Rehabilitation clinics need a wheeled gait rehabilitation walker for adults who cannot stand up alone. It comes up to the wheelchair, raises the user and carries their weight while they step. One therapist runs it. Some users cannot hold up their head, or they cross their feet, so both need guiding. The user provides all forward motion.

The clinic's own thigh cuffs carry the user. One clips on at each side, into a 9 mm eye. Lifting must stop when the control is released, and the user must not sink when power fails. Use is indoors on level floors, in short lifts, with daily disinfectant wiping.

The maker is a small mobility-aid firm. It has machining, sheet, tube, welding and sewing shops, and suppliers for castings, mouldings, printed parts, forgings, heat treatment, coatings and standard components.

| Target | Value |
|---|---|
| Yearly volume | 100 |
| User | 136 kg, half at each thigh; all on one side without permanent bending |
| Pull when the user leans back | 450 N |
| Underside of forearm, lowest position | 750 mm above floor at most |
| Rise | 480 mm at least |
| Full rise with rated user | 12 s at most |
| Supply | cordless, 12 V; 288 W at most in a steady lift |
| Lifts and lowerings per charge | 15 at least |
| Trunk turn | 12° each way at least |
| Fore-and-aft freedom of each foot | 700 mm at least |
| Outside width, wheels trailing | 900 mm at most |
| Clear width at the open end, wheels trailing | 600 mm at least |
| Length, wheels in any position | 1,400 mm at most |
| Mass | 35 kg at most |

## Design

**Raising a person without tilting them**

1. **Load cases.** The user weighs 136 × 9.81 = 1,334 N. Normally each side carries half. If a cuff slips, one side carries everything. The 450 N belt pull acts separately, back and across.

2. **A parallelogram boom on a front mast.** A telescopic column about 0.75 m ahead of the user would carry 1,000 N m. With guides 150 mm apart, each presses with 6.7 kN. At a friction of 0.15 the pair drags with 2 kN, more than the user weighs, so the column sticks on the way down. A single boom would tilt the user by its whole swing. Two links 105 mm apart keep the carrier level. A 472 mm boom swinging from 30° down to 40° up rises 472 × (sin 30° + sin 40°) = 539 mm.

3. **A ram under the boom.** A drive at the pivot would need 1,334 × 0.472 = 630 N m. A ram 177 mm behind the pivot needs only 204 mm of stroke. It works hardest at the bottom: 1,334 × 409 / 133 = 4,100 N, or about 4,350 N with boom and yoke.

**A frame that is open where the wheelchair comes**

4. **Track and wheelbase.** The castors' axle ends stand 30 mm each side of their swivels. A 720 mm track therefore gives 780 mm outside and 660 mm inside. On a 1,080 mm wheelbase, and with the trunk straight, the hangers stay 213 mm ahead of the rear wheels' floor contact, even with those wheels swung forward.

5. **Arched legs with tie rods.** Each Ø32 × 2.3 leg is rolled to R 2,050 on both sides of a straight 130 mm at its crown. A Ø7 rod ties its ends and is also the rail for an acetal ankle slider, which travels 950 mm. A cord from the slider to an ankle cuff keeps the foot on its own side. With half the user on each side, a rear wheel's 667 × 804 / 1,080 = 497 N bends the leg by 497 × 0.769 = 382 N m at the stay. I estimate that the rod takes up half of this. That leaves 191 N m on 1,488 mm³, or 142 MPa with the rod's thrust. With everything on one side and swung outward it is 893 × 0.728 = 650 N m, or about 242 MPa.

6. **Liners where the tubes bend.** I estimate 390 N m at the middle of the crossmember. Bare Ø32 × 1.9 tube has 1,277 mm³ and would see 305 MPa, and about 1.44 times as much, 440 MPa, when the overload clutch lets go; welded 304 yields at 205 and duplex 1.4462 at 450. A 500 mm liner, 7 mm thick at its middle, brings the 305 to 128 MPa if it takes its full share. The Ø38 mast has a liner too. Everything welded, from legs to yoke, is duplex, since 304 would yield with all the weight on one side. It is dearer and harder to roll, and suits the wiping. The switch cover and the battery's band and sleeve bear little and are 304.

**Hanging everything from one side**

7. **Boom.** It is a closed box 28 mm wide, with 2.5 mm sides, welded along all four corners. With the trunk straight, one-sided weight twists it by 1,334 × 0.19 = 253 N m, which is 95 MPa of shear in the 2 mm plates at its ends. An open channel would have little resistance to that.

8. **Upper link.** The user pulls it with about 7.4 kN at the top of the swing, or 7.6 kN with the yoke. The M8 rod of tempered 420 bears 22 kN.

9. **Yoke.** Cross tubes and arms are Ø30 × 7.5, and the sliding supports Ø23 × 7. With all the weight on one side and the support pulled out, they reach 195 to 203 MPa. They are drilled out where the moment is smaller. A hardened Ø25 stem lets the yoke turn 15° each way. Two cushions at the carrier support the forehead.

**A ram that holds when the motor stops**

10. **Ball screw.** A 16 × 4 trapezoidal screw at 0.36 efficiency needs 7.9 N m for 4,450 N, about 37 A or 450 W. A 16 × 5 ball screw needs 3.9 N m. Through the 18:1 worm, at about 0.6 with drag, that is 0.37 N m of the motor's 0.47: 19 A, or 228 W.

11. **Load brake.** A ball screw runs back, so its thrust presses a bronze disc on a drum that a roller clutch lets turn only to lift. At a friction of 0.08 the disc holds 0.08 × 4,450 × 12.7 mm = 4.5 N m, against 3.2 N m from the screw.

12. **Overload clutch.** Disc springs hold the worm wheel's notches on a pin. They are shimmed to let go between 5,000 and 5,400 N. The clutch lies on the motor's side of the brake, so a slipping clutch cannot lower anyone.

13. **Ends of stroke.** The nut meets a pin and freewheels, so there are no limit switches.

**Power and wires**

14. A 12 V, 3 Ah pack tilts with the ram. A spring-centred reversing switch cuts the motor on release. Four 4 mm² cores run along the mast with a slack loop for the ram's 4° tilt. None crosses the boom.

**Making 100 a year**

- Frame plates: laser-cut, bent where needed and TIG-welded with duplex filler. In boom and carrier, tabs or slots locate them; pin holes are reamed after welding.
- Tubes: sawn, and notched where they meet others. Only the legs are rolled.
- Gear housing: lost-wax cast in A356 and bored, which avoids a die-casting tool.
- Brake drum, worm, wheel and stem: turned, hardened, and ground on their seats; the wheel's teeth are hobbed.
- Battery holder: printed in nylon powder, since its sockets and hollows would need a costly mould.
- Pads and straps: cut and sewn; only the forehead cushions' foam is moulded.
- Bought: castors, motor, ball screw, bearings, roller clutch, bushes, springs, seals, buckle, switch, pack, hand brace and fasteners.

**Assembly and service**

1. Line and weld the crossmember; add legs, mast and stays. Thread the sliders on before the tie rods are welded in.
2. Bolt on the castors.
3. Build the actuator on the bench and set its clutch against a load cell.
4. Pin in actuator, boom, carrier and link. Adjust the link, with one end unpinned, until the carrier is plumb.
5. Fit yoke, supports, straps and pads, then switch, wiring and pack.
6. Run empty to both ends, then with 136 kg.

The pack lifts out, and two bolts free the actuator once its leads are undone. A worn slider means cutting out its tie rod.

**Check against the brief**

| Target | Verdict |
|---|---|
| 136 kg | Ram: 4,350 N of 4,450 N before friction in the boom's pivots, which at 0.05 to 0.1 adds about 60 to 125 N and can use up the margin. At worst that makes 4,475 N, so the ram's rating must rise, with screw, brake and motor worked out for it. Frame estimated at 130 to 170 MPa, of duplex's 450. That leaves out fatigue, for which the welds must be worked out over the lifts and steps of the walker's life. Both to be tested |
| All on one side | Met on paper, in duplex 1.4462, which yields at 450 MPa, or 450 / √3 = 260 in shear. With the trunk turned 15°, 1,334 × 0.284 = 379 N m twists the boom at 143 MPa of shear, where 304 would yield at 118, and the carrier's pin holes bear 290 MPa. The legs are at about 242 MPa and, with the trunk straight, the yoke is at 203. To be tested |
| 450 N pull | Strength met on paper: boom sides 193 MPa alone; about 218 MPa with the full hanging weight, where 304 would yield at one edge and duplex bears 450. Tipping missed with the wheels braked and the feet on the floor: 450 × 1.06 = 477 N m would meet only about 310 from user and walker on a 950 mm wheelbase. The further 130 mm add (136 + 30) × 9.81 × 0.13 = 212, which is just enough while the user's whole weight hangs, and too little once the feet bear some of it. The instructions therefore keep the brakes off while the belt is worn, so that the walker rolls instead. This doesn't cure the tipping, which stays open: either the rear castors get brakes that slip before the walker tips, or the clinics must say whether they can leave the brakes off whenever the belt is worn. Both to be tested |
| Forearm height | Met, 677 mm |
| Rise | Met, 539 mm |
| Time | Met at rated speed: 204 / 20.8 = 9.8 s |
| Supply | Met: 12 V, 228 W steady; breakaway briefly takes 25 A |
| Cycles | About 24 by charge: (19 + 27 A) × 9.8 s each; to be tested |
| Trunk turn | Met, 15° |
| Foot freedom | Met, 950 mm |
| Outside width | Met, 780 mm trailing; about 980 mm with wheels swung out |
| Clear width | Met, 660 mm |
| Length | Met, about 1,390 mm from the rear pedals to the top of the leaning mast |
| Mass | Met: 31 kg budgeted; the pieces add up to about 30.4 kg |
| Volume | Suits these processes; not costed |
| Cuff eyes | Met, 9 mm, one in each hanger plate |
| Daily wiping | Suits the duplex; not shown for fabric, webbing, grip tape, zinc plating and bare aluminium, whose grades and finishes must be chosen for the clinic's disinfectant. The blackened stem collar, nuts and screws would rust and must become stainless |

Weak spots I accept or cure:
- At the clutch's 5,400 N, the frame is estimated at 200 to 245 MPa, and a short band of the mast at up to 260 MPa; duplex covers both.
- Lowering can take 27 A of the 30 A fuse, and then 0.53 N m of a motor rated for 0.47. Its heating over a full charge must be worked out from its maker's short-time rating.
- A flat pack would leave the user up until another is fitted. The motor's shaft therefore reaches out 15 mm at the rear, under a rubber cap, for the chuck of a 4:1 hand brace that is to come with the walker, and isn't in the model yet. With the pack out, it winds the user down in 204 / 5 × 18 / 4 = 184 turns, at up to 0.37 × 27 / 19 × 4 = 2.1 N m.
- With one side loaded and the trunk turned, the margin to the rear wheels falls to 177 mm; a 950 mm wheelbase would leave 47 mm. Ramps are excluded.
- With one side loaded and swung outward, a rear castor carries about 103 × 950 / 1,080 = 91 kg plus its share of the frame, where a 950 mm wheelbase would put 103 kg on it. Both are too much for a 100 kg castor, so the rear ones are rated for 150 kg.

design.py (build123d, millimetres) builds the pieces and their assembly, and ends with product, the parts list, where each made piece names the folder of its shop programs. Its other words: bodies: what moves as one, the first standing still; joins: how the copies of a body hold; joints: a tree, each at 0 in the pose drawn; stops: copies that meet at the end of a range; loops: pins that close a linkage; couples: gears, screws, belts and cables; followers: pushed along until they touch; rolls: how it runs on the floor; cables: drawn only; order: each copy with the way it comes from, and how far; show: about six seconds of the product at work; along: threaded on before the wire is fixed; carries: the load of its use; yearly: how many are made in a year; spec: the ratings, loads, sizes and flows of such a product; drives: what moves each axis; tools: tool points with their payload; unit: two parts of one bought reducer or screw. Part 1 of 4:

FILE: design.py
"""Sit-to-stand gait walker: a stainless bowstring frame on four castors, and a parallelogram boom that a 12 V ball-screw actuator lifts.

The mast end is the front (+x), and the user's right hand is at -y.
"""

import math

from build123d import *


YEARLY = 100
USER_KG = 136
BELT_PULL = 450  # N, when that user leans back

# ---------------------------------------------------------------- base
WHEELBASE, TRACK = 1080, 720
SHEET, PLATE, CHEEK, LUG = 2, 3, 4, 8  # the usual stainless thicknesses
CASTOR_HEIGHT, CASTOR_TRAIL, WHEEL_D, WHEEL_WIDTH = 160, 41, 125, 32  # EN 12531 castor with an M12 bolt fitting
CASTOR_TURNS = (180, -77, -19, -25)  # right rear, right front, left rear, left front
LOCK_WASHER = (19.5, 13, 2)  # wedge-locking pair for M12
PEDAL_PIN, PEDAL_TRAVEL = (50, 131), 12
SHOE_D, SHOE_BEARING, SHOE_BITE = 6, 55, 0.5  # the pedal of each rear castor presses a shoe into its tyre
LEG_D, LEG_WALL = 32, 2.3
LEG_RADIUS, LEG_SWEEP, LEG_STRAIGHT, LEG_CROWN = 2050, 11.4, 48, 230
LEG_FLAT = 130  # straight run at the crown, behind x = 0; it sets the rear castors back, against tipping
LEG_CAP_D, LEG_DRAIN = LEG_D - 2 * LEG_WALL - 0.2, (10, 0, 3)
MOUNT_IN, MOUNT_OUT, MOUNT_HIGH, MOUNT_LOW, MOUNT_HOLE = 46, 17, 28, 16, 13
TIE_ROD_D, TIE_ROD_LENGTH = 7, 1018
CROSS_X, CROSS_D = 412, 32
CROSS_WALL = 1.9
# Crossmember and mast have a liner where they bend most; its holes are plug-welded and dressed flush. The mast's two upper welds lie far apart,
# one at the foot of the cheeks and one at the liner's end, so that the liner shares the bending there in spite of its play
LINER_PLAY, LINER_WELD_D = 0.2, 8
CROSS_LINER_WALL, CROSS_LINER_HALF, CROSS_LINER_WELD = 7, 250, 230
CROSS_LINER_RELIEF = (24, 140)  # diameter and depth to which its ends are drilled out
GUSSET_SLOPE = 8.6
GUSSET_EDGE = ((-8, 4.5), (107, 9.1), (222, 4.5))  # follows the flank of the leg
GUSSET_CORNERS = ((222, 15), (-8, 130))
GUSSET_HOLES = ((52, 52, 72), (122, 37, 41), (166, 27, 22))
TACK_D, PLUG_WELDS, TACKS = 5, range(30, 111, 20), range(8, 209, 25)  # holes over the crossmember and notches along the leg, for the welds
SLIDER_D, SLIDER_LENGTH, SLIDER_BORE, SLIDER_X = 23, 38, TIE_ROD_D + 0.5, (255, 117)
CORD_D = 4

# ---------------------------------------------------------------- mast
MAST_D, MAST_LEAN, MAST_LENGTH = 38, 15, 870
MAST_WALL = 1.9
MAST_LINER_WALL, MAST_LINER_SPAN, MAST_LINER_WELDS = 5, (240, 830), (265, 295, 735, 820)
MAST_LINER_RELIEF, MAST_LINER_DEPTHS = 30, (270, 35)  # drilled out from below and from above
STAY_D, STAY_WALL, STAY_FOOT_X, STAY_TOP = 18, 1, 164, 745
CAP_D = 40
BOX_X, BOX_TOP, BOX_SIZE, BOX_WALL = 602, 1001, (50, 30, 58), 1
BOX_TIE_HOLES, BOX_TIE_DROP, BOX_TIE_HOLE_D = (-7, 7), 50, 4
BOX_SCREWS, BOX_SCREW_Y, BRACKET_DROP = (-9, -41), 5, 49
SWITCH_X, SWITCH_BUSH, SWITCH_THROW = 1.5, 12, 15  # the usual M12 panel bush of a toggle switch
MAST_TIES = ((165, 50), (420, 50), (682, 10))  # along the mast, and the bearing of the harness from the rear

# ---------------------------------------------------------------- linkage
PIVOT_X, PIVOT_Z, LINK_RISE = 570, 911, 105
BOOM_LENGTH, BOOM_ANGLE, BOOM_RANGE = 472, 5, (-30, 40)
BOOM_WIDTH, BOOM_END_R, BOOM_BELLY_R = 28, 14, 17
BOOM_SIDE = 2.5  # bears the side pull of the belt at the mast's pivot
EDGE_BREAK = 0.3  # on the boom's plates, which are too long to tumble
# Tabs locate the boom's top in its sides. All four corners are welded from end to end, since the box alone carries the user's twist: 95 MPa of shear with his weight on one hanger
BOOM_TAB, BOOM_TAB_PLAY, BOOM_TAB_PITCH, BOOM_TABS = 10, 0.2, 30, 15
PUSH_PIN = (-177, -25)  # the actuator's pin, from the boom's pivot
WELL_LENGTH, WELL_HEIGHT, WELL_ABOVE, WELL_SLOT = 50, 32, 18, (44, 13)  # a slotted block carries the boom's twist past the rod end
CHEEK_GAP, CHEEK_R = 31.5, 14
PIN_D, PIN_PLAY = 12, 0.05  # ISO 7379 shoulder screws
PIVOT_SHOULDER, FOOT_SHOULDER = 40, 45  # longer than the forks are wide: the nuts seat on them, and cannot pinch the bushes
PUSH_SHOULDER = 30  # shorter than the boom with its outer shims: the nut clamps sides, shims and ball solid
BUSH_D, BUSH_LENGTH, BUSH_FLANGE, BUSH_FLANGE_D = 14, 11, 1, 20  # ISO 3547, lined with PTFE
PRESS = 0.03
END_PLAY = 0.25
BOSS_D, BOSS_LENGTH = 2 * (BOOM_END_R - SHEET), CHEEK_GAP - 2 * (BUSH_FLANGE + END_PLAY)
LINK_D, LINK_INSET, LINK_THREAD = 8, 38, 33  # tempered 420 with rolled threads, which bears 22 kN; the rated user pulls with 7.6 kN at most
SOCKET_D, SOCKET_FROM, SOCKET_TO, SOCKET_TAP, SOCKET_DRILL = 13, 9, 62, 27, 32
SLEEVE_LENGTH, SLEEVE_RIBS, SLEEVE_ROOT, SLEEVE_CREST, LINK_TIE_Z = 45, 5, 15.4, 16.6, 57
FOOT_Z, FOOT_LUG_R, FOOT_DISC_R = 250, 15, 27

# ---------------------------------------------------------------- carrier and yoke
STEM_BACK, CARRIER_BACK, CARRIER_R = 59, 41, 13
LUG_FRONT, LOWER_NOSE_R, UPPER_NOSE_R, LUG_PITCH = 20, 20, 21, 107
LOWER_LUG_WIDTH, UPPER_LUG_WIDTH = 52, 44
STEM_D, STEM_BORE, STEM_HEAD = 25, 19, (31, 3)
STEM_BUSH_D, STEM_BUSH_LENGTH, STEM_FLANGE, STEM_FLANGE_D = 28, 10, 1.5, 35  # ISO 3547, lined with PTFE
STEM_COLLAR_D, STEM_COLLAR_HEIGHT, FLUTES, FLUTE_D, FLUTE_DEPTH = 34, 14, 18, 4, 0.8
STEM_PLAY, COLLAR_PIN_D, COLLAR_PIN_LENGTH = 1, 5, 32  # the yoke hangs on this pin, which can't work loose
# A rectangular post, coped to the hub and welded all round, swings in a slot of the lower lug. The belt's 203 N m stress it to 130 MPa
POST_SECTION, POST_FRONT, POST_LENGTH, POST_PLAY, POST_SLOT_R, SWIVEL = (12, 20), 30, 48, 0.5, 0.7, 15
HUB_D, HUB_BELOW = 40, 28
YOKE_Z, YOKE_HALF = 922, 190
ARM_D, ARM_BACK, ARM_FRONT = 30, 219, 67
# Cross tubes, arms and slide tubes bear the rated user on one hanger without yielding, and the arms and slide tubes are drilled out where they bend less
ARM_WALL, ARM_RELIEF = 7.5, (18, 160)
ARM_SLIT, ARM_SLIT_LENGTH, ARM_BORE_DEPTH = 2, 32, 90
GRIP_BORE, GRIP_BORE_DEPTH = 27, 46  # the hand grip is drilled out for its plug
CLAMP_D, CLAMP_WIDTH, CLAMP_BOSS, TAPE = 36, 14, 20, 1.3
SLIDE_D, SLIDE_WALL, SLIDE_LENGTH, SLIDE_X = 23, 7, 266, -360  # cold-drawn to h9
SLIDE_REAR_RELIEF, SLIDE_FRONT_RELIEF = (18, 130), (15, 35)  # diameter and depth
STOP_PIN_D, STOP_PIN_LENGTH, STOP_PIN_END = 5, 28, 9  # a cross pin in each slide tube runs in two slots of the arm, under the tape
SLIDE_IN, SLIDE_OUT = 5, 20  # what the slots let a support move; 64 mm always stay in the arm
RAIL = (10, 4.5, 57)  # one at each end of the trough; the arm strap passes between them
TROUGH_LENGTH, TROUGH_HALF, TROUGH_WALL, TROUGH_LEAN, TROUGH_BEND = 172, 27, 70, 24, 3
TROUGH_X = SLIDE_X + 2 + TROUGH_LENGTH / 2
FIN_LENGTH, FIN_DEPTH, FIN_SLOT, FIN_BAR, FIN_X = 54, 17.5, (40, 5), 8, -329
TAB_X, TAB_SIZE, TAB_UP, BELT_START = -361, (20, 52), 43, 1.5
RIB_UP, RIB_TIP, RIB_KNEE, RIB_FOOT = 66, 4, (45, 8), (7, -7)  # carries the belt's pull from the tab down to the slide tube
BELT_PLATE_SIZE, BELT_HOLES = (14, 52), ((-4, -12), (-4, 12))

# ---------------------------------------------------------------- pads and straps
WEBBING, WEBBING_T, CLOTH = 50, 1.5, 1
FACING_LENGTH, FACING_SHIFT, FACING_UP = 158, 6, 38
PAD_T, PAD_REAR, PAD_FRONT, ARM_STRAP_X = 14, 52, 130, -274
PAD_END, PAD_SEAM, PAD_SEAM_Z = 4, 10, 58  # depth of the end panels; lap and height of the long seam
STRAP_SEAM, STRAP_BEND, STRAP_END = 5, 20, -76  # where eye and loop tape end on top of the pad, and how the free end hangs
PAD_PATH = ((-31, 66, 0), (0, 56, 31), (13, 85, 18), (-13, 85, 18), (-31, 83, 0))  # y, z and radius of the middle of the roll
HANGER_WIDTH, HANGER_DROP, HANGER_PITCH, M5_HOLE = 38, 27, 20, 5.5
HANGER_SLOT, HANGER_BAR, HANGER_END, PLY_GAP = (39, 4.5), (7, 9), 7, 0.1  # the webbing wraps the bar above this slot of the plate
HANGER_POINT, HANGER_EYE = 42, 9  # the user's thigh cuffs clip into this eye, and are kept apart from the frame
TAIL_WIDTH, TAIL_X, TAIL_TOP, TAIL_LENGTH = 32, -294, 880, 160
# Back belt: straight run, angle, inner radius and skew of each fold
BELT_FOLDS = (
    (40, -90, 3, 0), (13.6, -180, 1.5, 0), (12, 90, 3, 0),  # the bar-tacked eye round the belt plate
    (39, 36, 20, -34), (77, -125, 20, -70), (231, -71, 25, -38), (53, -85, 15, 39), (158, 45, 20, 44),  # across, over the left pad, and down
    (29, -180, 3, 18), (13, 90, 1.5, 0), (5.5, -180, 2.5, 0), (5.5, 90, 1.5, 0), (18, -180, 1.5, 32),  # round the locking bar of the tongue
    (370, -180, 1.5, 0), (14, 0, 0, 0))  # the tail, with its hem
BUCKLE_DROP, BUCKLE_DROOP = 37, 22
TONGUE_BACK, TONGUE_WINDOW, LOCK_BAR_D = -7, (123, 133), 5  # the belt's pull jams the sliding bar against the front of the window
HEAD_PAD_BACK, HEAD_PAD_UP, HEAD_PAD_LIFT = 97, 19.3, 10  # its fold, from the top of the carrier's front pivots
# Half of a forehead cushion, from its seam upward: height, from x, to x, width and corner radius
CUSHION_ROWS = ((0, 0, 182, 150, 10), (3, 1.5, 177, 149, 12), (7, 5, 165, 144, 15), (11, 11, 149, 134, 18), (14.5, 20, 129, 118, 20),
                (17, 31, 109, 96, 20), (18.4, 43, 92, 70, 17), (19, 55, 79, 44, 10))
POCKET_X, POCKET_SLIT, POCKET_HEM = 67, 2, 10  # the back cushion is stuffed through this slit, which has a hem on each side
PAD_CORD_D, PAD_CORD_Y, PAD_CORD_REACH = 3, 62, 28
CUFF_T, CUFF_HEIGHT, CUFF_R, CUFF_SPAN = 4, 95, 36, 32
CUFF_END, CUFF_TUCK, CUFF_GRIP = 10, -4, 55  # its outer end, where the inner end turns in, and the degrees that the hook tab laps on
CUFF_PLACES = (((192, -338, 284), (-14, 0, 27)), ((211, 287, 274), (29, 37, -68)))  # as stowed on the stays
KNOT_PLACES = (((255, -342, 164), (0, 0.3, 1)), ((124, 343, 143), (0.7, -0.5, -0.5)), ((158, 263, 260), (-1, 1, -0.5)))  # beside each slider, and at the left cuff

# ---------------------------------------------------------------- actuator
MODULE, WORM_STARTS, WHEEL_TEETH, WORM_PITCH_D, PRESSURE_ANGLE, BACKLASH = 1, 2, 36, 13, 20, 0.15
LEAD_ANGLE = math.degrees(math.asin(WORM_STARTS * MODULE / WORM_PITCH_D))
WORM_LEAD = math.pi * WORM_PITCH_D * math.tan(math.radians(LEAD_ANGLE))
WHEEL_PITCH_R = MODULE * WHEEL_TEETH / 2 / math.cos(math.radians(LEAD_ANGLE))
WORM_OFFSET, GEAR_RATIO = WORM_PITCH_D / 2 + WHEEL_PITCH_R, WHEEL_TEETH // WORM_STARTS
WORM_Z, WORM_HALF, WHEEL_FACE, WHEEL_HUB_D = 95, 13, 9, 18
SCREW_D, SCREW_LEAD, JOURNAL_D, WHEEL_PIN_D, WHEEL_PIN_Z = 16, 5, 10, 3, 107
MOTOR_RPM, MOTOR_W, RATED_N, PEAK_N = 4500, 220, 4450, 5400
# Overload clutch: the wheel is loose on the screw, and disc springs press two notches of its rim onto the wheel pin. Their lifting flanks slope,
# so the wheel ratchets; it is shimmed on the bench to let go between 5,000 and 5,400 N. Their lowering flanks are square and reach past the pin's centre, so they never let go
RIM_D, RIM_BORE, RIM_FLOOR_Z, RIM_TOP_Z, NOTCH_DEPTH, NOTCH_FLOOR, NOTCH_SLOPE = 24, 19, 103, 107.1, 1.8, 2, 30
DISC_SPRING, DISC_SPRINGS, DISC_SPRING_FREE, DISC_SPRING_FITTED = (28, 10.2, 0.8), 6, 1.75, 1.5  # to DIN 2093, face to face; they press with 360 N, and with 560 N at the top of the flanks
SPRING_SHIM, SPRING_CLIP = (16, 10, 1.5), (16, 8, 1)  # DIN 988, chosen from 0.5 to 2.5 thick, and DIN 6799 size 8
HOUSING_D, HOUSING_BOTTOM, HOUSING_TOP, CAVITY_FLOOR = 52, 62, 126, 78
TANG_R, TANG_WIDTH, TANG_BOSS = 13, 24, MAST_D - 2 * (BUSH_FLANGE + END_PLAY)
PILOT_D, PILOT_LENGTH, PILOT_PLAY, CAVITY_D = 42, 14, 0.03, 40  # the neck centres in the housing on this pilot
NECK_SCREW_Z, NECK_SCREWS = 119, (60, 180, 300)  # they hold the neck, and set the bearing of the battery
CAST_RADIUS = 2
SMALL_BUSH_D, SMALL_BUSH_LENGTH = 14, 10
WORM_BARREL_D, WORM_BOSS_D, WORM_BORE, COUPLING_BORE = 34, 42, 23, 24
WORM_BUSH_Y, WORM_BEARING_Y, WORM_BOSS_Y, MOTOR_Y, FLANGE_T = -18, 22, 32, -52, 8
WORM_BEARING, THRUST_BEARING, THRUST_Z = (10, 26, 8), (15, 35, 15.9), 123
# Load brake: the screw stands on a bronze disc, and this on a drum in the thrust bearing. The drum's roller clutch lets it turn with the screw only to lift,
# so the motor has to drive the load down. Disc, clutch and bearing are packed with 10 g of the ball screw's grease, lithium soap without EP additives or solids,
# which gives the disc a friction of 0.08 to 0.16. At 0.08 it holds 1.4 times what the screw gives back; at 0.16 the rated user is lowered with 27 A
CLUTCH, CLUTCH_Z, CLUTCH_SEAT = (30, 37, 20), 143, 36.96  # a drawn cup in light alloy takes an R6 seat
DISC_T, DISC_INNER, DISC_RELIEF, DISC_HEIGHT, DISC_PIN_Z = 5, 20, 1.5, 12, 8.5
DISC_GROOVE, DISC_GROOVES = (2, 1), 6  # they carry grease from the relief across the face
SHAFT_SEAL = (26, 18, 4)  # in the foot of the neck, it keeps the EP grease of the gears from clutch and brake
COVER_T, COVER_PCD, COVER_SCREWS = 4, 34, 4
MOTOR_D, MOTOR_LENGTH, MOTOR_BOLTS, MOTOR_SHAFT, SHAFT_FLAT, MOTOR_TIES = 76, 103, 64, 8, 7, (32, 68)
HAND_END, SHAFT_CAP = 26, (24, 20, 27)  # the shaft reaches out at the rear for a hand brace, which lowers the user when the pack is flat; its cap sits on the motor's boss
CAN_WALL, MAGNET_BORE, MAGNET_ARC, MAGNET_SPAN = 3, 51, 110, (20, 70)  # the steel can returns the flux of two ferrite magnets
COUPLING_D, COUPLING_FROM, COUPLING_LENGTH = 20, -29.5, 20
COVER_TUBE_D, COVER_TUBE_WALL, COVER_TUBE_FROM, COVER_TUBE_TO = 50, 1.5, 130, 452
SPIGOT_TOP, RADIAL_SCREW_Z, RADIAL_SCREWS = 173, 168, (45, 135)
COLLAR_D, COLLAR_SKIRT, COLLAR_HEAD, BAND_Z = 58, 40, 13, 425
SEAL_CORD, SEAL_GROOVE_D, SEAL_GROOVE = 3.5, 47, (4, 8.2)
RAM_D, RAM_WALL, RAM_TOP, PLUG_FLANGE = 41, 2.5, 608, 3
RAM_SEAT_D, RAM_SPIGOT, RAM_LOCK_Z, RAM_PIN_D, RAM_PIN_HOLE = 37, 15, 8, 4, 4.5  # nut and plug slip into the tube up to their shoulders, and two pins lock each
NUT_LENGTH, NUT_FLANGE, BALL_PIN_D, LOWER_PIN_Z = 50, 12, 3, 180
GUIDE_RING_SEAT, GUIDE_RING_Z, GUIDE_RING_PLAY = 39, 3, 0.5  # the ring steadies the nut in the cover tube
ROD_END_LENGTH, ROD_END_HEAD, ROD_END_BALL, ROD_END_SPHERE = 54, (34, 8), 10, 18  # ISO 12240-4, series E, bore 12

# ---------------------------------------------------------------- battery
BATTERY_BEARING, BATTERY_REACH, BATTERY_Z = 27, 68, 173
BATTERY_SIZE, BATTERY_SHIFT, BATTERY_SEAT = (84, 88, 47), -14, 28
BATTERY_STEM, LEAD_IN = (26, 30, 48), 2  # stem of a 12 V pod pack, and the funnel of its socket
SLEEVE_D, SLEEVE_WALL, SLEEVE_HEIGHT = 53, 1.4, 65
BAND_SIZE, BAND_END = (40, 80, 30), 96
GRIP_SIZE, GRIP_DEPTH = (35.6, 51.6), 55
HOLDER_SCREWS, HOLDER_SCREW_Y = (-7, -21), 20
WIRE_D, HARNESS_D = 4.2, 10.5  # 4 mm2 cores, and four of them side by side

BASE = (Align.CENTER, Align.CENTER, Align.MIN)
HANGING = (Align.CENTER, Align.CENTER, Align.MAX)


def sin(degrees):
    return math.sin(math.radians(degrees))


def cos(degrees):
    return math.cos(math.radians(degrees))


def tan(degrees):
    return math.tan(math.radians(degrees))


def leg_height(x):
    """Height of the leg's centre line, ahead of its flat crown."""
    arc = min(abs(x), LEG_RADIUS * sin(LEG_SWEEP))
    return LEG_CROWN - LEG_RADIUS + math.sqrt(LEG_RADIUS**2 - arc**2) - (abs(x) - arc) * tan(LEG_SWEEP)


def push_pin(angle):
    """Where the actuator meets the boom when the boom stands at this angle."""
    return Vector(PIVOT_X, 0, PIVOT_Z) + Vector(PUSH_PIN[0], 0, PUSH_PIN[1]).rotate(Axis.Y, angle)


# ---------------------------------------------------------------- places worked out from the sizes
CROSS_Z = leg_height(CROSS_X)
ROD_Z = CASTOR_HEIGHT - TIE_ROD_D / 2
UPRIGHT = Rot(90, 0, 0)  # stands a flat piece up in the plane of the boom
FLIP = Rot(180, 0, 0)
MAST = Pos(CROSS_X, 0, CROSS_Z) * Rot(0, MAST_LEAN, 0)
MAST_WAY = Vector(sin(MAST_LEAN), 0, cos(MAST_LEAN))
STAY_FOOT = Vector(STAY_FOOT_X, -TRACK / 2, leg_height(STAY_FOOT_X))
STAY_HEAD = MAST.position + MAST_WAY * STAY_TOP
RIGHT_STAY = Plane(STAY_FOOT, x_dir=Vector(0, 1, 0).cross(STAY_HEAD - STAY_FOOT), z_dir=STAY_HEAD - STAY_FOOT)
LEFT_STAY = Plane((STAY_FOOT.X, -STAY_FOOT.Y, STAY_FOOT.Z), x_dir=RIGHT_STAY.x_dir, z_dir=(RIGHT_STAY.z_dir.X, -RIGHT_STAY.z_dir.Y, RIGHT_STAY.z_dir.Z))
TIP_X, TIP_Z = PIVOT_X - BOOM_LENGTH * cos(BOOM_ANGLE), PIVOT_Z + BOOM_LENGTH * sin(BOOM_ANGLE)
PUSH = push_pin(BOOM_ANGLE)
FOOT = Vector(PUSH.X, 0, FOOT_Z)
PIN_SPACING = PUSH.Z - FOOT_Z
STROKE = [(push_pin(angle) - FOOT).length - PIN_SPACING for angle in BOOM_RANGE]
NUT_Z = LOWER_PIN_Z + BALL_PIN_D / 2 - STROKE[0]
UPPER_PIN_Z = NUT_Z + NUT_LENGTH + STROKE[1] + BALL_PIN_D / 2
RAM_LENGTH = round(RAM_TOP - NUT_Z - NUT_FLANGE - PLUG_FLANGE)
STEM_X = TIP_X - STEM_BACK
LUG_Z = TIP_Z - CARRIER_R
HUB_HEIGHT = round(LUG_Z - STEM_FLANGE - STEM_PLAY - YOKE_Z + HUB_BELOW, 1)
STEM_COLLAR_Z = round(LUG_Z + LUG_PITCH + LUG + STEM_FLANGE - YOKE_Z + HUB_BELOW, 1)
TROUGH_Z = SLIDE_D / 2 + RAIL[1] + SHEET / 2
WALL = Plane((0, TROUGH_HALF, TROUGH_Z), x_dir=(-1, 0, 0), z_dir=(0, cos(TROUGH_LEAN), -sin(TROUGH_LEAN)))  # middle of the trough's wall, z outward
HANGER_Z = YOKE_Z - SLIDE_D / 2 - FIN_DEPTH + FIN_BAR - PLATE / 2


# ================================================================ sketches and features that several pieces share
def outline(points, plane=Plane.XY):
    with BuildSketch(plane) as sketch:
        with BuildLine():
            Polyline(*points, close=True)
        make_face()
    return sketch.sketch


def half_section(outside, inside=None):
    """Half of a turned piece about z, from rows of diameter and z that run the same way outside and inside."""
    inside = inside or [(0, outside[0][1]), (0, outside[-1][1])]
    return outline([(d / 2, z) for d, z in [*outside, *reversed(inside)]], Plane.XZ)


def ring(outer, inner, z0, z1):
    return half_section([(outer, z0), (outer, z1)], [(inner, z0), (inner, z1)])


def tangents(path):
    """The straight runs of a band laid round discs (x, y, radius; positive where it turns left): start, end and heading of each."""
    runs = []
    for (x0, y0, r0), (x1, y1, r1) in zip(path, path[1:]):
        step = Vector(x1 - x0, y1 - y0)
        heading = math.degrees(math.atan2(step.Y, step.X) - math.asin((r1 - r0) / step.length))
        right = Vector(sin(heading), -cos(heading))
        runs.append((Vector(x0, y0) + right * r0, Vector(x1, y1) + right * r1, heading))
    return runs


def band(path, thickness, plane=Plane.XY, round_ends=False):
    """Edge view of a bent strip whose middle follows the path."""
    with BuildSketch(plane) as sketch:
        with BuildLine():
            ends = []
            for side in (thickness / 2, -thickness / 2):
                runs = [(a + Vector(sin(h), -cos(h)) * side, b + Vector(sin(h), -cos(h)) * side) for a, b, h in tangents(path)]
                lines = [Line(*run) for run in runs]
                for before, after in zip(lines, lines[1:]):
                    TangentArc(before @ 1, after @ 0, tangent=before % 1)
                ends.append((runs[0][0], runs[-1][1]))
            for a, b, way in zip(*ends, (-(lines[0] % 0), lines[-1] % 1)):
                if round_ends:
                    TangentArc(a, b, tangent=way)
                else:
                    Line(a, b)
        make_face()
    return sketch.sketch


def round_corners(corners):
    """The smallest outline round discs (x, y, radius) that are listed anticlockwise."""
    runs = tangents([*corners, corners[0]])
    with BuildSketch() as sketch:
        with BuildLine():
            lines = [Line(a, b) for a, b, _ in runs]
            for before, after in zip(lines, lines[1:] + lines[:1]):
                if (before @ 1 - after @ 0).length > 1e-6:
                    TangentArc(before @ 1, after @ 0, tangent=before % 1)
        make_face()
    return sketch.sketch


def plate(shape, thickness, holes=()):
    """A flat piece with round holes (x, y, diameter)."""
    with BuildPart() as part:
        extrude(shape, thickness, dir=(0, 0, 1))
        for x, y, d in holes:
            with Locations((x, y)):
                Hole(d / 2)
    return part.part


def cross_hole(at, way, d, length=200):
    """Cuts a round hole, centred on a point, in the piece that is being built."""
    with Locations(Plane(at, z_dir=way)):
        Cylinder(d / 2, length, mode=Mode.SUBTRACT)


def blind_hole(d, mouth, depth):
    """Drills along z from `mouth` into the piece that is being built; a negative depth goes down."""
    floor, point = mouth + depth, math.copysign(d / 2 / tan(59), depth)
    revolve(outline([(0, mouth), (d / 2, mouth), (d / 2, floor), (0, floor + point)], Plane.XZ), Axis.Z, mode=Mode.SUBTRACT)


def tube(d, wall, z0, z1, notches=()):
    """A tube along z, notched (point, direction, diameter) to sit on others."""
    with BuildPart() as part:
        revolve(ring(d, d - 2 * wall, z0, z1), Axis.Z)
        for notch in notches:
            cross_hole(*notch)
    return part.part


def bar(width, height, length):
    with BuildPart() as part:
        Box(length, width, height, align=(Align.MIN, Align.CENTER, Align.MIN))
    return part.part


def strap(path, width, thickness=WEBBING_T):
    """A strip that is bent in the yz plane, centred on x."""
    with BuildPart() as part:
        extrude(band(path, thickness, Plane.YZ), width / 2, both=True)
    return part.part


# ================================================================ frame
CROSS_TUBE = (CROSS_D, CROSS_WALL, 8 - TRACK / 2, TRACK / 2 - 8, [((0, 0, side * TRACK / 2), (1, 0, 0), LEG_D) for side in (-1, 1)])
MAST_TUBE = (MAST_D, MAST_WALL, 0, MAST_LENGTH, [((0, 0, 0), (0, 1, 0), CROSS_D)])
CROSS_LINER = (round(CROSS_D - 2 * CROSS_WALL - LINER_PLAY, 1), CROSS_LINER_WALL, -CROSS_LINER_HALF, CROSS_LINER_HALF)
MAST_LINER = (round(MAST_D - 2 * MAST_WALL - LINER_PLAY, 1), MAST_LINER_WALL, *MAST_LINER_SPAN)


def stay_tube(plane):
    along_leg = Vector(1, 0, 0).rotate(Axis.Y, math.degrees(math.asin(STAY_FOOT_X / LEG_RADIUS)))
    foot, head = (plane.to_local_coords(plane.origin + way) for way in (along_leg, MAST_WAY))
    length = (STAY_HEAD - STAY_FOOT).length
    return STAY_D, STAY_WALL, 8, round(length) - 15, [((0, 0, 0), tuple(foot), LEG_D), ((0, 0, length), tuple(head), MAST_D)]


def make_leg():
    with BuildPart() as part:
        with BuildSketch(Plane.YZ):
            with Locations((0, LEG_RADIUS)):
                Circle(LEG_D / 2)
                Circle(LEG_D / 2 - LEG_WALL, mode=Mode.SUBTRACT)
        revolve(axis=Axis.Y, revolution_arc=LEG_SWEEP)
        ends = part.faces().filter_by(GeomType.PLANE).sort_by(Axis.X)
        extrude(ends[0], LEG_FLAT / 2)
        extrude(ends[1], LEG_STRAIGHT)
        mirror(about=Plane.YZ.offset(-LEG_FLAT / 2))
    return part.part


def make_leg_cap():
    with BuildSketch() as shape:
        Circle(LEG_CAP_D / 2)
    return plate(shape.sketch, SHEET, [LEG_DRAIN])


def lined_tube(sizes, welds):
    """A tube with holes in its +y side, through which its liner is welded."""
    with BuildPart() as part:
        add(tube(*sizes))
        for z in welds:
            cross_hole((0, sizes[0] / 2, z), (0, 1, 0), LINER_WELD_D, sizes[0] / 2)
    return part.part


def make_crossmember():
    return lined_tube(CROSS_TUBE, (-CROSS_LINER_WELD, CROSS_LINER_WELD))


def make_crossmember_liner():
    d, depth = CROSS_LINER_RELIEF
    with BuildPart() as part:
        add(tube(*CROSS_LINER))
        for side in (-1, 1):
            blind_hole(d, side * CROSS_LINER_HALF, -side * depth)
    return part.part


def make_mast():
    return lined_tube(MAST_TUBE, MAST_LINER_WELDS)


def make_mast_liner():
    with BuildPart() as part:
        add(tube(*MAST_LINER))
        for end, depth, inward in zip(MAST_LINER_SPAN, MAST_LINER_DEPTHS, (1, -1)):
            blind_hole(MAST_LINER_RELIEF, end, inward * depth)
    return part.part


def make_right_stay():
    return tube(*stay_tube(RIGHT_STAY))


def make_left_stay():
    return mirror(make_right_stay(), Plane.XZ)


def make_tie_rod():
    with BuildPart() as part:
        Cylinder(TIE_ROD_D / 2, TIE_ROD_LENGTH)
    return part.part


MOUNT_PATH = [(-(LEG_D + CHEEK) / 2, MOUNT_HIGH, 0), (CHEEK - LEG_D / 2, 2 * CHEEK, 1.5 * CHEEK),
              (LEG_D / 2 - CHEEK, 2 * CHEEK, 1.5 * CHEEK), ((LEG_D + CHEEK) / 2, MOUNT_HIGH, 0)]


def make_castor_mount():
    with BuildPart() as part:
        extrude(band(MOUNT_PATH, CHEEK, Plane.YZ.offset(-MOUNT_IN)), MOUNT_IN + MOUNT_OUT, dir=(1, 0, 0))
        extrude(outline([(-MOUNT_IN, MOUNT_HIGH), (MOUNT_OUT, MOUNT_LOW), (MOUNT_OUT, MOUNT_HIGH)], Plane.XZ), LEG_D, both=True, mode=Mode.SUBTRACT)
        Hole(MOUNT_HOLE / 2)
    return part.part


def make_gusset():
    with BuildSketch() as shape:
        with BuildLine():
            edge = ThreePointArc(*GUSSET_EDGE)
            Polyline(GUSSET_EDGE[-1], *GUSSET_CORNERS, GUSSET_EDGE[0])
        make_face()
        with Locations(*[edge @ ((x - GUSSET_EDGE[0][0]) / edge.length) for x in TACKS]):
            Circle(TACK_D / 2, mode=Mode.SUBTRACT)
    return plate(shape.sketch, SHEET, [*GUSSET_HOLES, *[(0, y, TACK_D) for y in PLUG_WELDS]])


FOOT_HOLE = (FOOT.X - CROSS_X, FOOT_Z - CROSS_Z)


def make_foot_lug():
    return plate(round_corners([(0, 0, FOOT_DISC_R), (*FOOT_HOLE, FOOT_LUG_R)]), PLATE, [(0, 0, CROSS_D + 0.2), (*FOOT_HOLE, PIN_D), (4, 22, 4)])


def make_mast_cheek():
    behind = math.sqrt(MAST_D**2 - CHEEK_GAP**2) / 2 / cos(MAST_LEAN)
    edge = lambda z: (CROSS_X - PIVOT_X + (PIVOT_Z + z - CROSS_Z) * tan(MAST_LEAN) - behind, z, 0)
    shape = round_corners([(0, 0, CHEEK_R), edge(-CHEEK_R), edge(LINK_RISE + 10), (0, LINK_RISE, CHEEK_R)])
    return plate(shape, CHEEK, [(0, 0, PIN_D), (0, LINK_RISE, PIN_D)])


def make_mast_cap():
    with BuildPart() as part:
        Cylinder(CAP_D / 2, PLATE, align=BASE)
    return part.part


BOX_INSIDE = BOX_SIZE[0] / 2 - BOX_WALL
BRACKET_PATH = [(CHEEK / 2 - BOX_INSIDE, -BRACKET_DROP, 0), (2 * CHEEK - BOX_INSIDE, -CHEEK, -1.5 * CHEEK), (BOX_INSIDE - 0.2, CHEEK / 2, 0)]
BRACKET_WIDTH = BOX_SIZE[1] - 3 * BOX_WALL
COVER_PATH = [(-BOX_INSIDE - BOX_WALL / 2, BOX_SIZE[1] / 2 - 0.5, 0), *[(side * (BOX_INSIDE - 2 * BOX_WALL), 3 * BOX_WALL - BOX_SIZE[1] / 2, 2.5 * BOX_WALL) for side in (-1, 1)],
              (BOX_INSIDE + BOX_WALL / 2, BOX_SIZE[1] / 2 - 0.5, 0)]


def make_switch_bracket():
    with BuildPart() as part:
        extrude(band(BRACKET_PATH, CHEEK, Plane.XZ.offset(-BOX_SIZE[1] / 2)), BRACKET_WIDTH, dir=(0, -1, 0))
        with Locations((SWITCH_X, 0)):
            Hole(SWITCH_BUSH / 2 + 0.25)
        for z in BOX_SCREWS:
            cross_hole((-BOX_INSIDE, BOX_SCREW_Y, z), (1, 0, 0), 4, 4 * CHEEK)
    return part.part


def make_switch_cover():
    with BuildPart() as part:
        extrude(band(COVER_PATH, BOX_WALL, Plane.XY.offset(CHEEK)), BOX_SIZE[2], dir=(0, 0, -1))
        for x in BOX_TIE_HOLES:
            cross_hole((x, -BOX_SIZE[1] / 2, -BOX_TIE_DROP), (0, 1, 0), BOX_TIE_HOLE_D, 4 * BOX_WALL)
        for z in BOX_SCREWS:
            cross_hole((-BOX_INSIDE, BOX_SCREW_Y, z), (1, 0, 0), 4.5, 4 * BOX_WALL)
    return part.part


SLIDER_OUTSIDE = [(SLIDER_D - 2, -SLIDER_LENGTH / 2), (SLIDER_D, 1 - SLIDER_LENGTH / 2), (SLIDER_D, SLIDER_LENGTH / 2 - 1), (SLIDER_D - 2, SLIDER_LENGTH / 2)]
SLIDER_GROOVE = (SLIDER_D - CORD_D, -2, 2)


def make_slider():
    with BuildPart() as part:
        revolve(half_section(SLIDER_OUTSIDE), Axis.Z)
        revolve(ring(SLIDER_D, *SLIDER_GROOVE), Axis.Z, mode=Mode.SUBTRACT)
        Hole(SLIDER_BORE / 2)
    return part.part


# ================================================================ boom, link and carrier
BOOM_CORNERS = [(-BOOM_LENGTH, 0, BOOM_END_R), (*PUSH_PIN, BOOM_BELLY_R), (0, 0, BOOM_END_R)]
BOOM_INSIDE = BOOM_WIDTH - 2 * BOOM_SIDE
BOOM_BOTTOM = tangents(BOOM_CORNERS)
STRIP_LENGTHS = [round((b - a).length - (WELL_LENGTH / 2 - (BOOM_BELLY_R - SHEET) * abs(sin(slope))) / cos(slope) - 0.05, 1) for a, b, slope in BOOM_BOTTOM]
SHIM = (WELL_SLOT[1] - ROD_END_BALL) / 2
BOSS_OUTSIDE = [(BOSS_D - 0.6, -BOSS_LENGTH / 2), (BOSS_D, 0.3 - BOSS_LENGTH / 2), (BOSS_D, BOSS_LENGTH / 2 - 0.3), (BOSS_D - 0.6, BOSS_LENGTH / 2)]
BOSS_INSIDE = [(BUSH_D + 1, -BOSS_LENGTH / 2), (BUSH_D, 0.5 - BOSS_LENGTH / 2), (BUSH_D, BOSS_LENGTH / 2 - 0.5), (BUSH_D + 1, BOSS_LENGTH / 2)]
SOCKET_OUTSIDE = [(SOCKET_D, SOCKET_FROM), (SOCKET_D, SOCKET_TO - 0.5), (SOCKET_D - 1, SOCKET_TO)]


def make_boom_side():
    with BuildSketch() as shape:
        add(round_corners(BOOM_CORNERS))
        with Locations((-BOOM_LENGTH / 2, BOOM_END_R)):
            with GridLocations(BOOM_TAB_PITCH, 0, BOOM_TABS, 1):
                Rectangle(BOOM_TAB + BOOM_TAB_PLAY, 2 * SHEET, mode=Mode.SUBTRACT)
    return plate(shape.sketch, BOOM_SIDE, [(0, 0, BOSS_D + 0.2), (-BOOM_LENGTH, 0, BOSS_D + 0.2), (*PUSH_PIN, PIN_D)])


def make_boom_top():
    with BuildSketch() as shape:
        with Locations((BOOM_LENGTH / 2, 0)):
            Rectangle(BOOM_LENGTH, BOOM_INSIDE)
            with GridLocations(BOOM_TAB_PITCH, 0, BOOM_TABS, 1):
                Rectangle(BOOM_TAB, BOOM_WIDTH)
    return plate(shape.sketch, SHEET)


def make_boom_rear_strip():
    return bar(BOOM_INSIDE, SHEET, STRIP_LENGTHS[0])


def make_boom_front_strip():
    return bar(BOOM_INSIDE, SHEET, STRIP_LENGTHS[1])


def make_boom_well():
    with BuildPart() as part:
        with BuildSketch():
            Rectangle(WELL_LENGTH, BOOM_INSIDE)
            SlotOverall(*WELL_SLOT, mode=Mode.SUBTRACT)
        extrude(amount=-WELL_HEIGHT)
        cross_hole((0, 0, -WELL_ABOVE), (0, 1, 0), PIN_D)
    return part.part


def make_pivot_boss():
    with BuildPart() as part:
        revolve(half_section(BOSS_OUTSIDE, BOSS_INSIDE), Axis.Z)
    return part.part


def make_link_socket():
    with BuildPart() as part:
        revolve(half_section(SOCKET_OUTSIDE), Axis.Z)
        with Locations((0, 0, SOCKET_TO)):
            Cylinder(LINK_D / 2, SOCKET_TAP, align=HANGING, mode=Mode.SUBTRACT)
            Cylinder(6.8 / 2, SOCKET_DRILL, align=HANGING, mode=Mode.SUBTRACT)
        cross_hole((0, 0, 0), (0, 1, 0), BOSS_D)
    return part.part


def make_link_rod():
    with BuildPart() as part:
        Cylinder(LINK_D / 2, BOOM_LENGTH - 2 * LINK_INSET, align=BASE)
    return part.part


SLEEVE_BORE, SLEEVE_PITCH = SOCKET_D - 0.1, SLEEVE_LENGTH / SLEEVE_RIBS
SLEEVE_OUTSIDE = [*[(d, (k + at) * SLEEVE_PITCH) for k in range(SLEEVE_RIBS) for d, at in ((SLEEVE_ROOT, 0), (SLEEVE_CREST, 0.25), (SLEEVE_CREST, 0.75))], (SLEEVE_ROOT, SLEEVE_LENGTH)]


def make_link_sleeve():
    with BuildPart() as part:
        revolve(half_section(SLEEVE_OUTSIDE), Axis.Z)
        Hole(SLEEVE_BORE / 2)
    return part.part

def make_carrier_cheek():
    top = LINK_RISE + CARRIER_R
    with BuildSketch() as shape:
        add(round_corners([(0, 0, CARRIER_R), (0, LINK_RISE, CARRIER_R), (3 - CARRIER_BACK, top - 3, 3), (-CARRIER_BACK, -CARRIER_R, 0)]))
        with Locations((-LUG_FRONT, -CARRIER_R), (-LUG_FRONT, LUG_PITCH - CARRIER_R - 0.2)):
            Rectangle(CARRIER_BACK, LUG + 0.2, align=(Align.MAX, Align.MIN), mode=Mode.SUBTRACT)
    return plate(shape.sketch, CHEEK, [(0, 0, PIN_D), (0, LINK_RISE, PIN_D)])


WEB_HEIGHT = LUG_PITCH - LUG - 0.2


def make_carrier_web():
    # Closes the back of the carrier against a one-sided load
    return bar(CHEEK_GAP, SHEET, WEB_HEIGHT)


def lug_outline(nose, width):
    front, side = STEM_BACK - LUG_FRONT, width / 2
    return round_corners([(0, 0, nose), (22, 5 - side, 5), (front - 2, 2 - side, 2), (front - 2, side - 2, 2), (22, side - 5, 5)])


def make_upper_lug():
    return plate(lug_outline(UPPER_NOSE_R, UPPER_LUG_WIDTH), LUG, [(0, 0, STEM_BUSH_D)])


def make_lower_lug():
    reach = math.hypot(POST_FRONT, POST_SECTION[1] / 2) + 2 * POST_PLAY
    flank = lambda x, side: (x, side * (POST_SECTION[1] / 2 / cos(SWIVEL) + x * tan(SWIVEL)))
    with BuildSketch() as slot:
        Circle(reach)
        Circle(HUB_D / 2 - POST_PLAY, mode=Mode.SUBTRACT)
        add(outline([flank(0, -1), flank(HUB_D, -1), flank(HUB_D, 1), flank(0, 1)]), mode=Mode.INTERSECT)
        fillet([corner for corner in slot.vertices() if abs(corner.Y) > 1], POST_SLOT_R)
    with BuildSketch() as shape:
        add(lug_outline(LOWER_NOSE_R, LOWER_LUG_WIDTH))
        add(slot.sketch, mode=Mode.SUBTRACT)
    return plate(shape.sketch, LUG, [(0, 0, STEM_BUSH_D)])


# ================================================================ yoke
STEM_TOP = STEM_COLLAR_Z + STEM_COLLAR_HEIGHT
STEM_SEAT, STEM_JOURNAL, STEM_ROOT_R = STEM_D + PRESS, STEM_D - PIN_PLAY, 0.8
STEM_OUTSIDE = [(STEM_HEAD[0] - 1, -STEM_HEAD[1]), (STEM_HEAD[0], 0.5 - STEM_HEAD[1]), (STEM_HEAD[0], 0), (STEM_SEAT, 0), (STEM_SEAT, HUB_HEIGHT - 2), (STEM_JOURNAL, HUB_HEIGHT),
                (STEM_JOURNAL, STEM_TOP - 1), (STEM_JOURNAL - 2, STEM_TOP)]
HUB_OUTSIDE = [(HUB_D - 1, 0), (HUB_D, 0.5), (HUB_D, HUB_HEIGHT - 0.5), (HUB_D - 1, HUB_HEIGHT)]
HUB_INSIDE = [(STEM_D + 2, 0), (STEM_D, 1), (STEM_D, HUB_HEIGHT - 0.5), (STEM_D + 1, HUB_HEIGHT)]
STEM_COLLAR_OUTSIDE = [(STEM_COLLAR_D - 1, 0), (STEM_COLLAR_D, 0.5), (STEM_COLLAR_D, STEM_COLLAR_HEIGHT - 0.5), (STEM_COLLAR_D - 1, STEM_COLLAR_HEIGHT)]
STEM_COLLAR_INSIDE = [(STEM_D + 1, 0), (STEM_D, 0.5), (STEM_D, STEM_COLLAR_HEIGHT - 0.5), (STEM_D + 1, STEM_COLLAR_HEIGHT)]
FLUTE_R = (STEM_COLLAR_D + FLUTE_D) / 2 - FLUTE_DEPTH
YOKE_TUBE = (ARM_D, ARM_WALL, 10, YOKE_HALF - 5, [((0, 0, 0), (0, 1, 0), HUB_D), ((0, 0, YOKE_HALF), (1, 0, 0), ARM_D)])
ARM_TUBE = (ARM_D, ARM_WALL, -ARM_BACK, ARM_FRONT)
SLIDE_TUBE = (SLIDE_D, SLIDE_WALL, 0, SLIDE_LENGTH)
ARM_BORE = SLIDE_D + 0.1
STOP_PIN_Z = SLIDE_LENGTH - STOP_PIN_END
STOP_SLOT = (SLIDE_IN + SLIDE_OUT + STOP_PIN_D + 0.2, STOP_PIN_D + 0.2)
STOP_SLOT_Z = round(SLIDE_X + STOP_PIN_Z - STEM_X + (SLIDE_IN - SLIDE_OUT) / 2)


def make_stem():
    with BuildPart() as part:
        revolve(half_section(STEM_OUTSIDE), Axis.Z)
        fillet(part.edges().filter_by(GeomType.CIRCLE).filter_by(lambda edge: abs(2 * edge.radius - STEM_SEAT) < 0.01).sort_by(Axis.Z)[0], STEM_ROOT_R)
        Hole(STEM_BORE / 2)
        cross_hole((0, 0, STEM_TOP - STEM_COLLAR_HEIGHT / 2), (1, 0, 0), COLLAR_PIN_D)
    return part.part


def make_stem_collar():
    with BuildPart() as part:
        revolve(half_section(STEM_COLLAR_OUTSIDE, STEM_COLLAR_INSIDE), Axis.Z)
        with PolarLocations(FLUTE_R, FLUTES):
            Hole(FLUTE_D / 2)
        cross_hole((0, 0, STEM_COLLAR_HEIGHT / 2), (1, 0, 0), COLLAR_PIN_D)
    return part.part


def make_yoke_hub():
    with BuildPart() as part:
        revolve(half_section(HUB_OUTSIDE, HUB_INSIDE), Axis.Z)
    return part.part


def make_stop_post():
    with BuildPart() as part:
        with BuildSketch():
            with Locations((POST_FRONT, 0)):
                Rectangle(*POST_SECTION, align=(Align.MAX, Align.CENTER))
            Circle(HUB_D / 2, mode=Mode.SUBTRACT)
        extrude(amount=-POST_LENGTH)
    return part.part


def make_yoke_tube():
    return tube(*YOKE_TUBE)


def make_arm():
    with BuildPart() as part:
        add(tube(*ARM_TUBE))
        blind_hole(ARM_BORE, -ARM_BACK, ARM_BORE_DEPTH)
        blind_hole(ARM_RELIEF[0], -ARM_BACK, ARM_RELIEF[1])
        blind_hole(GRIP_BORE, ARM_FRONT, -GRIP_BORE_DEPTH)
        with BuildSketch(Plane.YZ):
            with Locations((0, -ARM_BACK)):
                SlotOverall(2 * ARM_SLIT_LENGTH, ARM_SLIT, rotation=90)
            with Locations((0, STOP_SLOT_Z)):
                SlotOverall(*STOP_SLOT, rotation=90)
        extrude(amount=ARM_D, both=True, mode=Mode.SUBTRACT)
    return part.part


def make_slide_tube():
    with BuildPart() as part:
        add(tube(*SLIDE_TUBE))
        blind_hole(SLIDE_REAR_RELIEF[0], 0, SLIDE_REAR_RELIEF[1])
        blind_hole(SLIDE_FRONT_RELIEF[0], SLIDE_LENGTH, -SLIDE_FRONT_RELIEF[1])
        cross_hole((0, 0, STOP_PIN_Z), (0, 1, 0), STOP_PIN_D)
    return part.part


def make_trough_rail():
    return bar(*RAIL)


TROUGH_KNEE = (TROUGH_HALF - (TROUGH_BEND + SHEET / 2) * tan(45 - TROUGH_LEAN / 2), TROUGH_Z + TROUGH_BEND + SHEET / 2)
TROUGH_RIM = (TROUGH_HALF + TROUGH_WALL * sin(TROUGH_LEAN), TROUGH_Z + TROUGH_WALL * cos(TROUGH_LEAN))
TROUGH_PATH = [(-TROUGH_HALF, TROUGH_Z, 0), (*TROUGH_KNEE, TROUGH_BEND + SHEET / 2), (*TROUGH_RIM, 0)]
TROUGH_CORNER = 5


def make_trough():
    with BuildPart() as part:
        add(strap(TROUGH_PATH, TROUGH_LENGTH, SHEET))
        corners = [edge for edge in part.edges().filter_by(GeomType.LINE) if abs(edge.length - SHEET) < 1e-3]
        fillet([edge for edge in corners if abs(edge.center().Y - TROUGH_KNEE[0]) > 10], TROUGH_CORNER)
    return part.part


def make_trough_rib():
    """Stands across the outside of the right trough, from the wall down to the slide tube."""
    on_wall = lambda up, out: tuple(WALL.from_local_coords((0, up, SHEET / 2 + out)))[1:]
    floor = TROUGH_Z - SHEET / 2
    with BuildSketch() as shape:
        add(outline([(RAIL[0] / 2, floor), (RAIL[0] / 2, 0), RIB_FOOT, RIB_KNEE, on_wall(RIB_UP, RIB_TIP), on_wall(RIB_UP, 0), on_wall(-SHEET / 2 * tan(45 - TROUGH_LEAN / 2), 0)]))
        Circle(SLIDE_D / 2, mode=Mode.SUBTRACT)
    return plate(shape.sketch, PLATE)


def make_fin():
    half = FIN_LENGTH / 2
    with BuildSketch() as shape:
        add(round_corners([(-half, 0, 0), (6 - half, 6 - FIN_DEPTH, 6), (half - 6, 6 - FIN_DEPTH, 6), (half, 0, 0)]))
        with Locations((0, FIN_BAR + FIN_SLOT[1] / 2 - FIN_DEPTH)):
            RectangleRounded(*FIN_SLOT, 1, mode=Mode.SUBTRACT)
    return plate(shape.sketch, PLATE)


def belt_plate(size, shift=0):
    with BuildSketch() as shape:
        with Locations((shift, 0)):
            RectangleRounded(*size, 3)
    return plate(shape.sketch, PLATE, [(x, y, M5_HOLE) for x, y in BELT_HOLES])


def make_belt_tab():
    return belt_plate(TAB_SIZE)


def make_belt_plate():
    return belt_plate(BELT_PLATE_SIZE, BELT_HOLES[0][0])


HANGER_EYE_AT = (0, 12 - HANGER_POINT)


def make_hanger_plate():
    side, top, low = HANGER_WIDTH / 2 - 1, HANGER_BAR[0] - 6, -HANGER_BAR[1] - HANGER_SLOT[1]
    with BuildSketch() as shape:
        add(round_corners([(side, top, 6), (-side, top, 6), (-side, low, 6), (0, 9 - HANGER_POINT, 9), (side, low, 6)]))
        with Locations((0, low + HANGER_SLOT[1] / 2)):
            RectangleRounded(*HANGER_SLOT, 1, mode=Mode.SUBTRACT)
    return plate(shape.sketch, PLATE, [(-HANGER_PITCH / 2, 0, M5_HOLE), (HANGER_PITCH / 2, 0, M5_HOLE), (*HANGER_EYE_AT, HANGER_EYE)])


# ================================================================ pads and straps
def arm_pad_body(length, inset=0):
    """The rounded end of the rolled arm pad, from the seam of its end panel."""
    with BuildPart() as part:
        extrude(band(PAD_PATH, PAD_T - 2 * inset, Plane.YZ, round_ends=True), abs(length) - inset, dir=(length, 0, 0))
        fillet(part.faces().sort_by(Axis.X)[-1 if length > 0 else 0].edges(), PAD_END - 0.5 - inset)
    return part.part


def arm_pad_cover(length):
    with BuildPart() as part:
        add(arm_pad_body(length))
        add(arm_pad_body(length, CLOTH), mode=Mode.SUBTRACT)
    return part.part


def make_arm_pad_front_cover():
    return arm_pad_cover(PAD_END)


def make_arm_pad_rear_cover():
    return arm_pad_cover(-PAD_END)


def pad_sleeve_path():
    """One flat panel right round the foam; its ends lap in a seam along the side of the roll, below the opening."""
    half = (PAD_T - CLOTH) / 2
    first, last = ((y, z, half) for y, z, _ in (PAD_PATH[0], PAD_PATH[-1]))
    outer, inner = ([(y, z, half + side * r) for y, z, r in PAD_PATH[1:-1]] for side in (1, -1))
    side = first[0] - half
    return [(side, PAD_SEAM_Z, 0), *outer, last, *reversed(inner), first, (side + 3.5 * CLOTH, PAD_SEAM_Z - PAD_SEAM, 0)]


PAD_BODY = PAD_FRONT + PAD_REAR - 2 * PAD_END
PAD_SLEEVE = (pad_sleeve_path(), PAD_BODY, CLOTH)
ARM_FOAM = (PAD_PATH, PAD_BODY + 1, PAD_T - 2 * CLOTH)


def make_arm_pad_sleeve():
    return strap(*PAD_SLEEVE)


def make_arm_pad_foam():
    return strap(*ARM_FOAM)


STRAP_PLY = WEBBING_T + PLY_GAP
PAD_TOP = PAD_PATH[2][1] + PAD_PATH[2][2] + (PAD_T + WEBBING_T) / 2
FACING_OUT = SHEET / 2 + 1.5 * WEBBING_T  # from the middle of the wall to that of the tape that lies on its facing


def round_pad(ply, *bends):
    return [(y, z, r + (PAD_T + WEBBING_T) / 2 + ply) for y, z, r in (PAD_PATH[k] for k in bends)]


def clockwise(discs):
    return [(y, z, -r) for y, z, r in discs]


def closing_path(ply):
    """From the top of the pad over the trough's rim, down the hook facing, and hanging free."""
    rim = WALL.from_local_coords((0, TROUGH_WALL - 2.2, 0))
    foot = WALL.from_local_coords((0, FACING_UP - WEBBING / 2, FACING_OUT + STRAP_BEND))
    return [*clockwise([*round_pad(ply, 2), (rim.Y, rim.Z, FACING_OUT + ply)]), (foot.Y, foot.Z, STRAP_BEND - ply), (foot.Y - STRAP_BEND + ply, STRAP_END, 0)]


def arm_strap_path():
    """From its eye up the side of the pad, over the forearm, and down outside."""
    # The eye goes round the slide tube, and its end is bar-tacked along the pad
    edge = lambda ply: (WEBBING_T - TROUGH_HALF, TROUGH_Z, 2.6 + ply)
    return [(-STRAP_SEAM, PAD_TOP, 0), *round_pad(0, 3, 1), edge(0),
            *clockwise([(0, 0, (SLIDE_D + WEBBING_T) / 2), edge(STRAP_PLY), *round_pad(STRAP_PLY, 1, 3)]), *closing_path(STRAP_PLY)]


def loop_tape_path():
    """Sewn inside the strap's outer end; it grips the whole height of the hook facing."""
    return [(STRAP_SEAM, PAD_TOP, 0), *closing_path(0)]


def make_arm_strap():
    return strap(arm_strap_path(), WEBBING)


def make_loop_tape():
    return strap(loop_tape_path(), WEBBING)


def make_hook_facing():
    with BuildPart() as part:
        Box(FACING_LENGTH, WEBBING, WEBBING_T, align=BASE)
    return part.part


def hanger_path():
    """Over the fin's bar; the two ends pass through the plate's slot from opposite sides, turn up again, and are bar-tacked through all four plies."""
    inner = (PLATE + WEBBING_T) / 2
    outer, low = inner + WEBBING_T + PLY_GAP, PLATE / 2 - HANGER_DROP - HANGER_BAR[1]
    return [(-inner, -HANGER_END, 0), (0, low, inner), ((inner - outer) / 2, -0.4, (inner + outer) / 2), (0, low, outer), (outer, -HANGER_END, 0)]


def make_hanger():
    with BuildPart() as part:
        add(strap(hanger_path(), HANGER_WIDTH))
        for side in (-1, 1):
            cross_hole((side * HANGER_PITCH / 2, 0, -HANGER_DROP), (0, 1, 0), M5_HOLE)
    return part.part


TAIL_PATH = [(0, 0, 0), (-1.5 * WEBBING_T, -TAIL_LENGTH, -1.5 * WEBBING_T), (-3 * WEBBING_T, 12 - TAIL_LENGTH, 0)]


def make_strap_tail():
    return strap(TAIL_PATH, TAIL_WIDTH)


def belt_runs():
    """For each straight run of the back belt: where it starts, its corners, and the sections of the fold that ends it."""
    place, runs, before = Location(), [], 0
    for run, angle, radius, skew in BELT_FOLDS:
        half, middle = WEBBING / 2, math.copysign(radius + WEBBING_T / 2, angle)
        corners = [(-half * tan(before), -half), (run - half * tan(skew), -half), (run + half * tan(skew), half), (half * tan(before), half)]
        steps = [place * Pos(run, 0, 0) * Rot(0, 0, -skew) * Pos(0, math.radians(turn) * middle * tan(skew), middle) * Rot(0, -turn, 0) * Pos(0, 0, -middle)
                 for turn in (angle * k / 8 for k in range(9))]
        runs.append((place, corners, [Face.make_rect(WEBBING / cos(skew), WEBBING_T, Plane(step * Plane.YZ.location)) for step in steps if angle]))
        place, before = steps[-1] * Rot(0, 0, skew), skew
    return runs


BELT_SCREWS = [(BELT_START - x, y, M5_HOLE) for x, y in BELT_HOLES]
BELT_ANCHOR = belt_runs()[2][0]  # the run that lies on the tab


def make_back_belt():
    with BuildPart() as part:
        for place, corners, fold in belt_runs():
            extrude(outline(corners, Plane(place).offset(-WEBBING_T / 2)), WEBBING_T, dir=Plane(place).z_dir)
            if fold:
                loft(fold)
        for x, y, d in BELT_SCREWS:
            cross_hole((BELT_ANCHOR * Pos(x, y, 0)).position, Plane(BELT_ANCHOR).z_dir, d, 8 * WEBBING_T)
    return part.part


def cushion_half(inset=0):
    with BuildPart() as part:
        for height, x0, x1, width, corner in CUSHION_ROWS:
            with BuildSketch(Plane.XY.offset(height * (1 - inset / CUSHION_ROWS[-1][0]))):
                with Locations(((x0 + x1) / 2, 0)):
                    RectangleRounded(x1 - x0 - 2 * inset, width - 2 * inset, corner - inset)
        loft()
    return part.part


def make_forehead_cover():
    with BuildPart() as part:
        add(cushion_half())
        add(cushion_half(CLOTH), mode=Mode.SUBTRACT)
    return part.part


def pocket_edge(side):
    with BuildPart() as part:
        add(cushion_half(-CLOTH))
        add(cushion_half(), mode=Mode.SUBTRACT)
        with Locations((POCKET_X + side * (POCKET_SLIT + POCKET_HEM) / 2, 0, 0)):
            Box(POCKET_HEM, 200, 50, mode=Mode.INTERSECT)
    return part.part


def make_pocket_hem():
    return pocket_edge(1)


def make_pocket_lip():
    return pocket_edge(-1)


def make_forehead_foam():
    with BuildPart() as part:
        add(cushion_half(CLOTH))
        mirror(about=Plane.XY)
    return part.part


def cuff_path(radius):
    """From the outer end once round the oval."""
    return [(CUFF_END, -radius, 0), (CUFF_SPAN / 2, 0, radius), (-CUFF_SPAN / 2, 0, radius)]
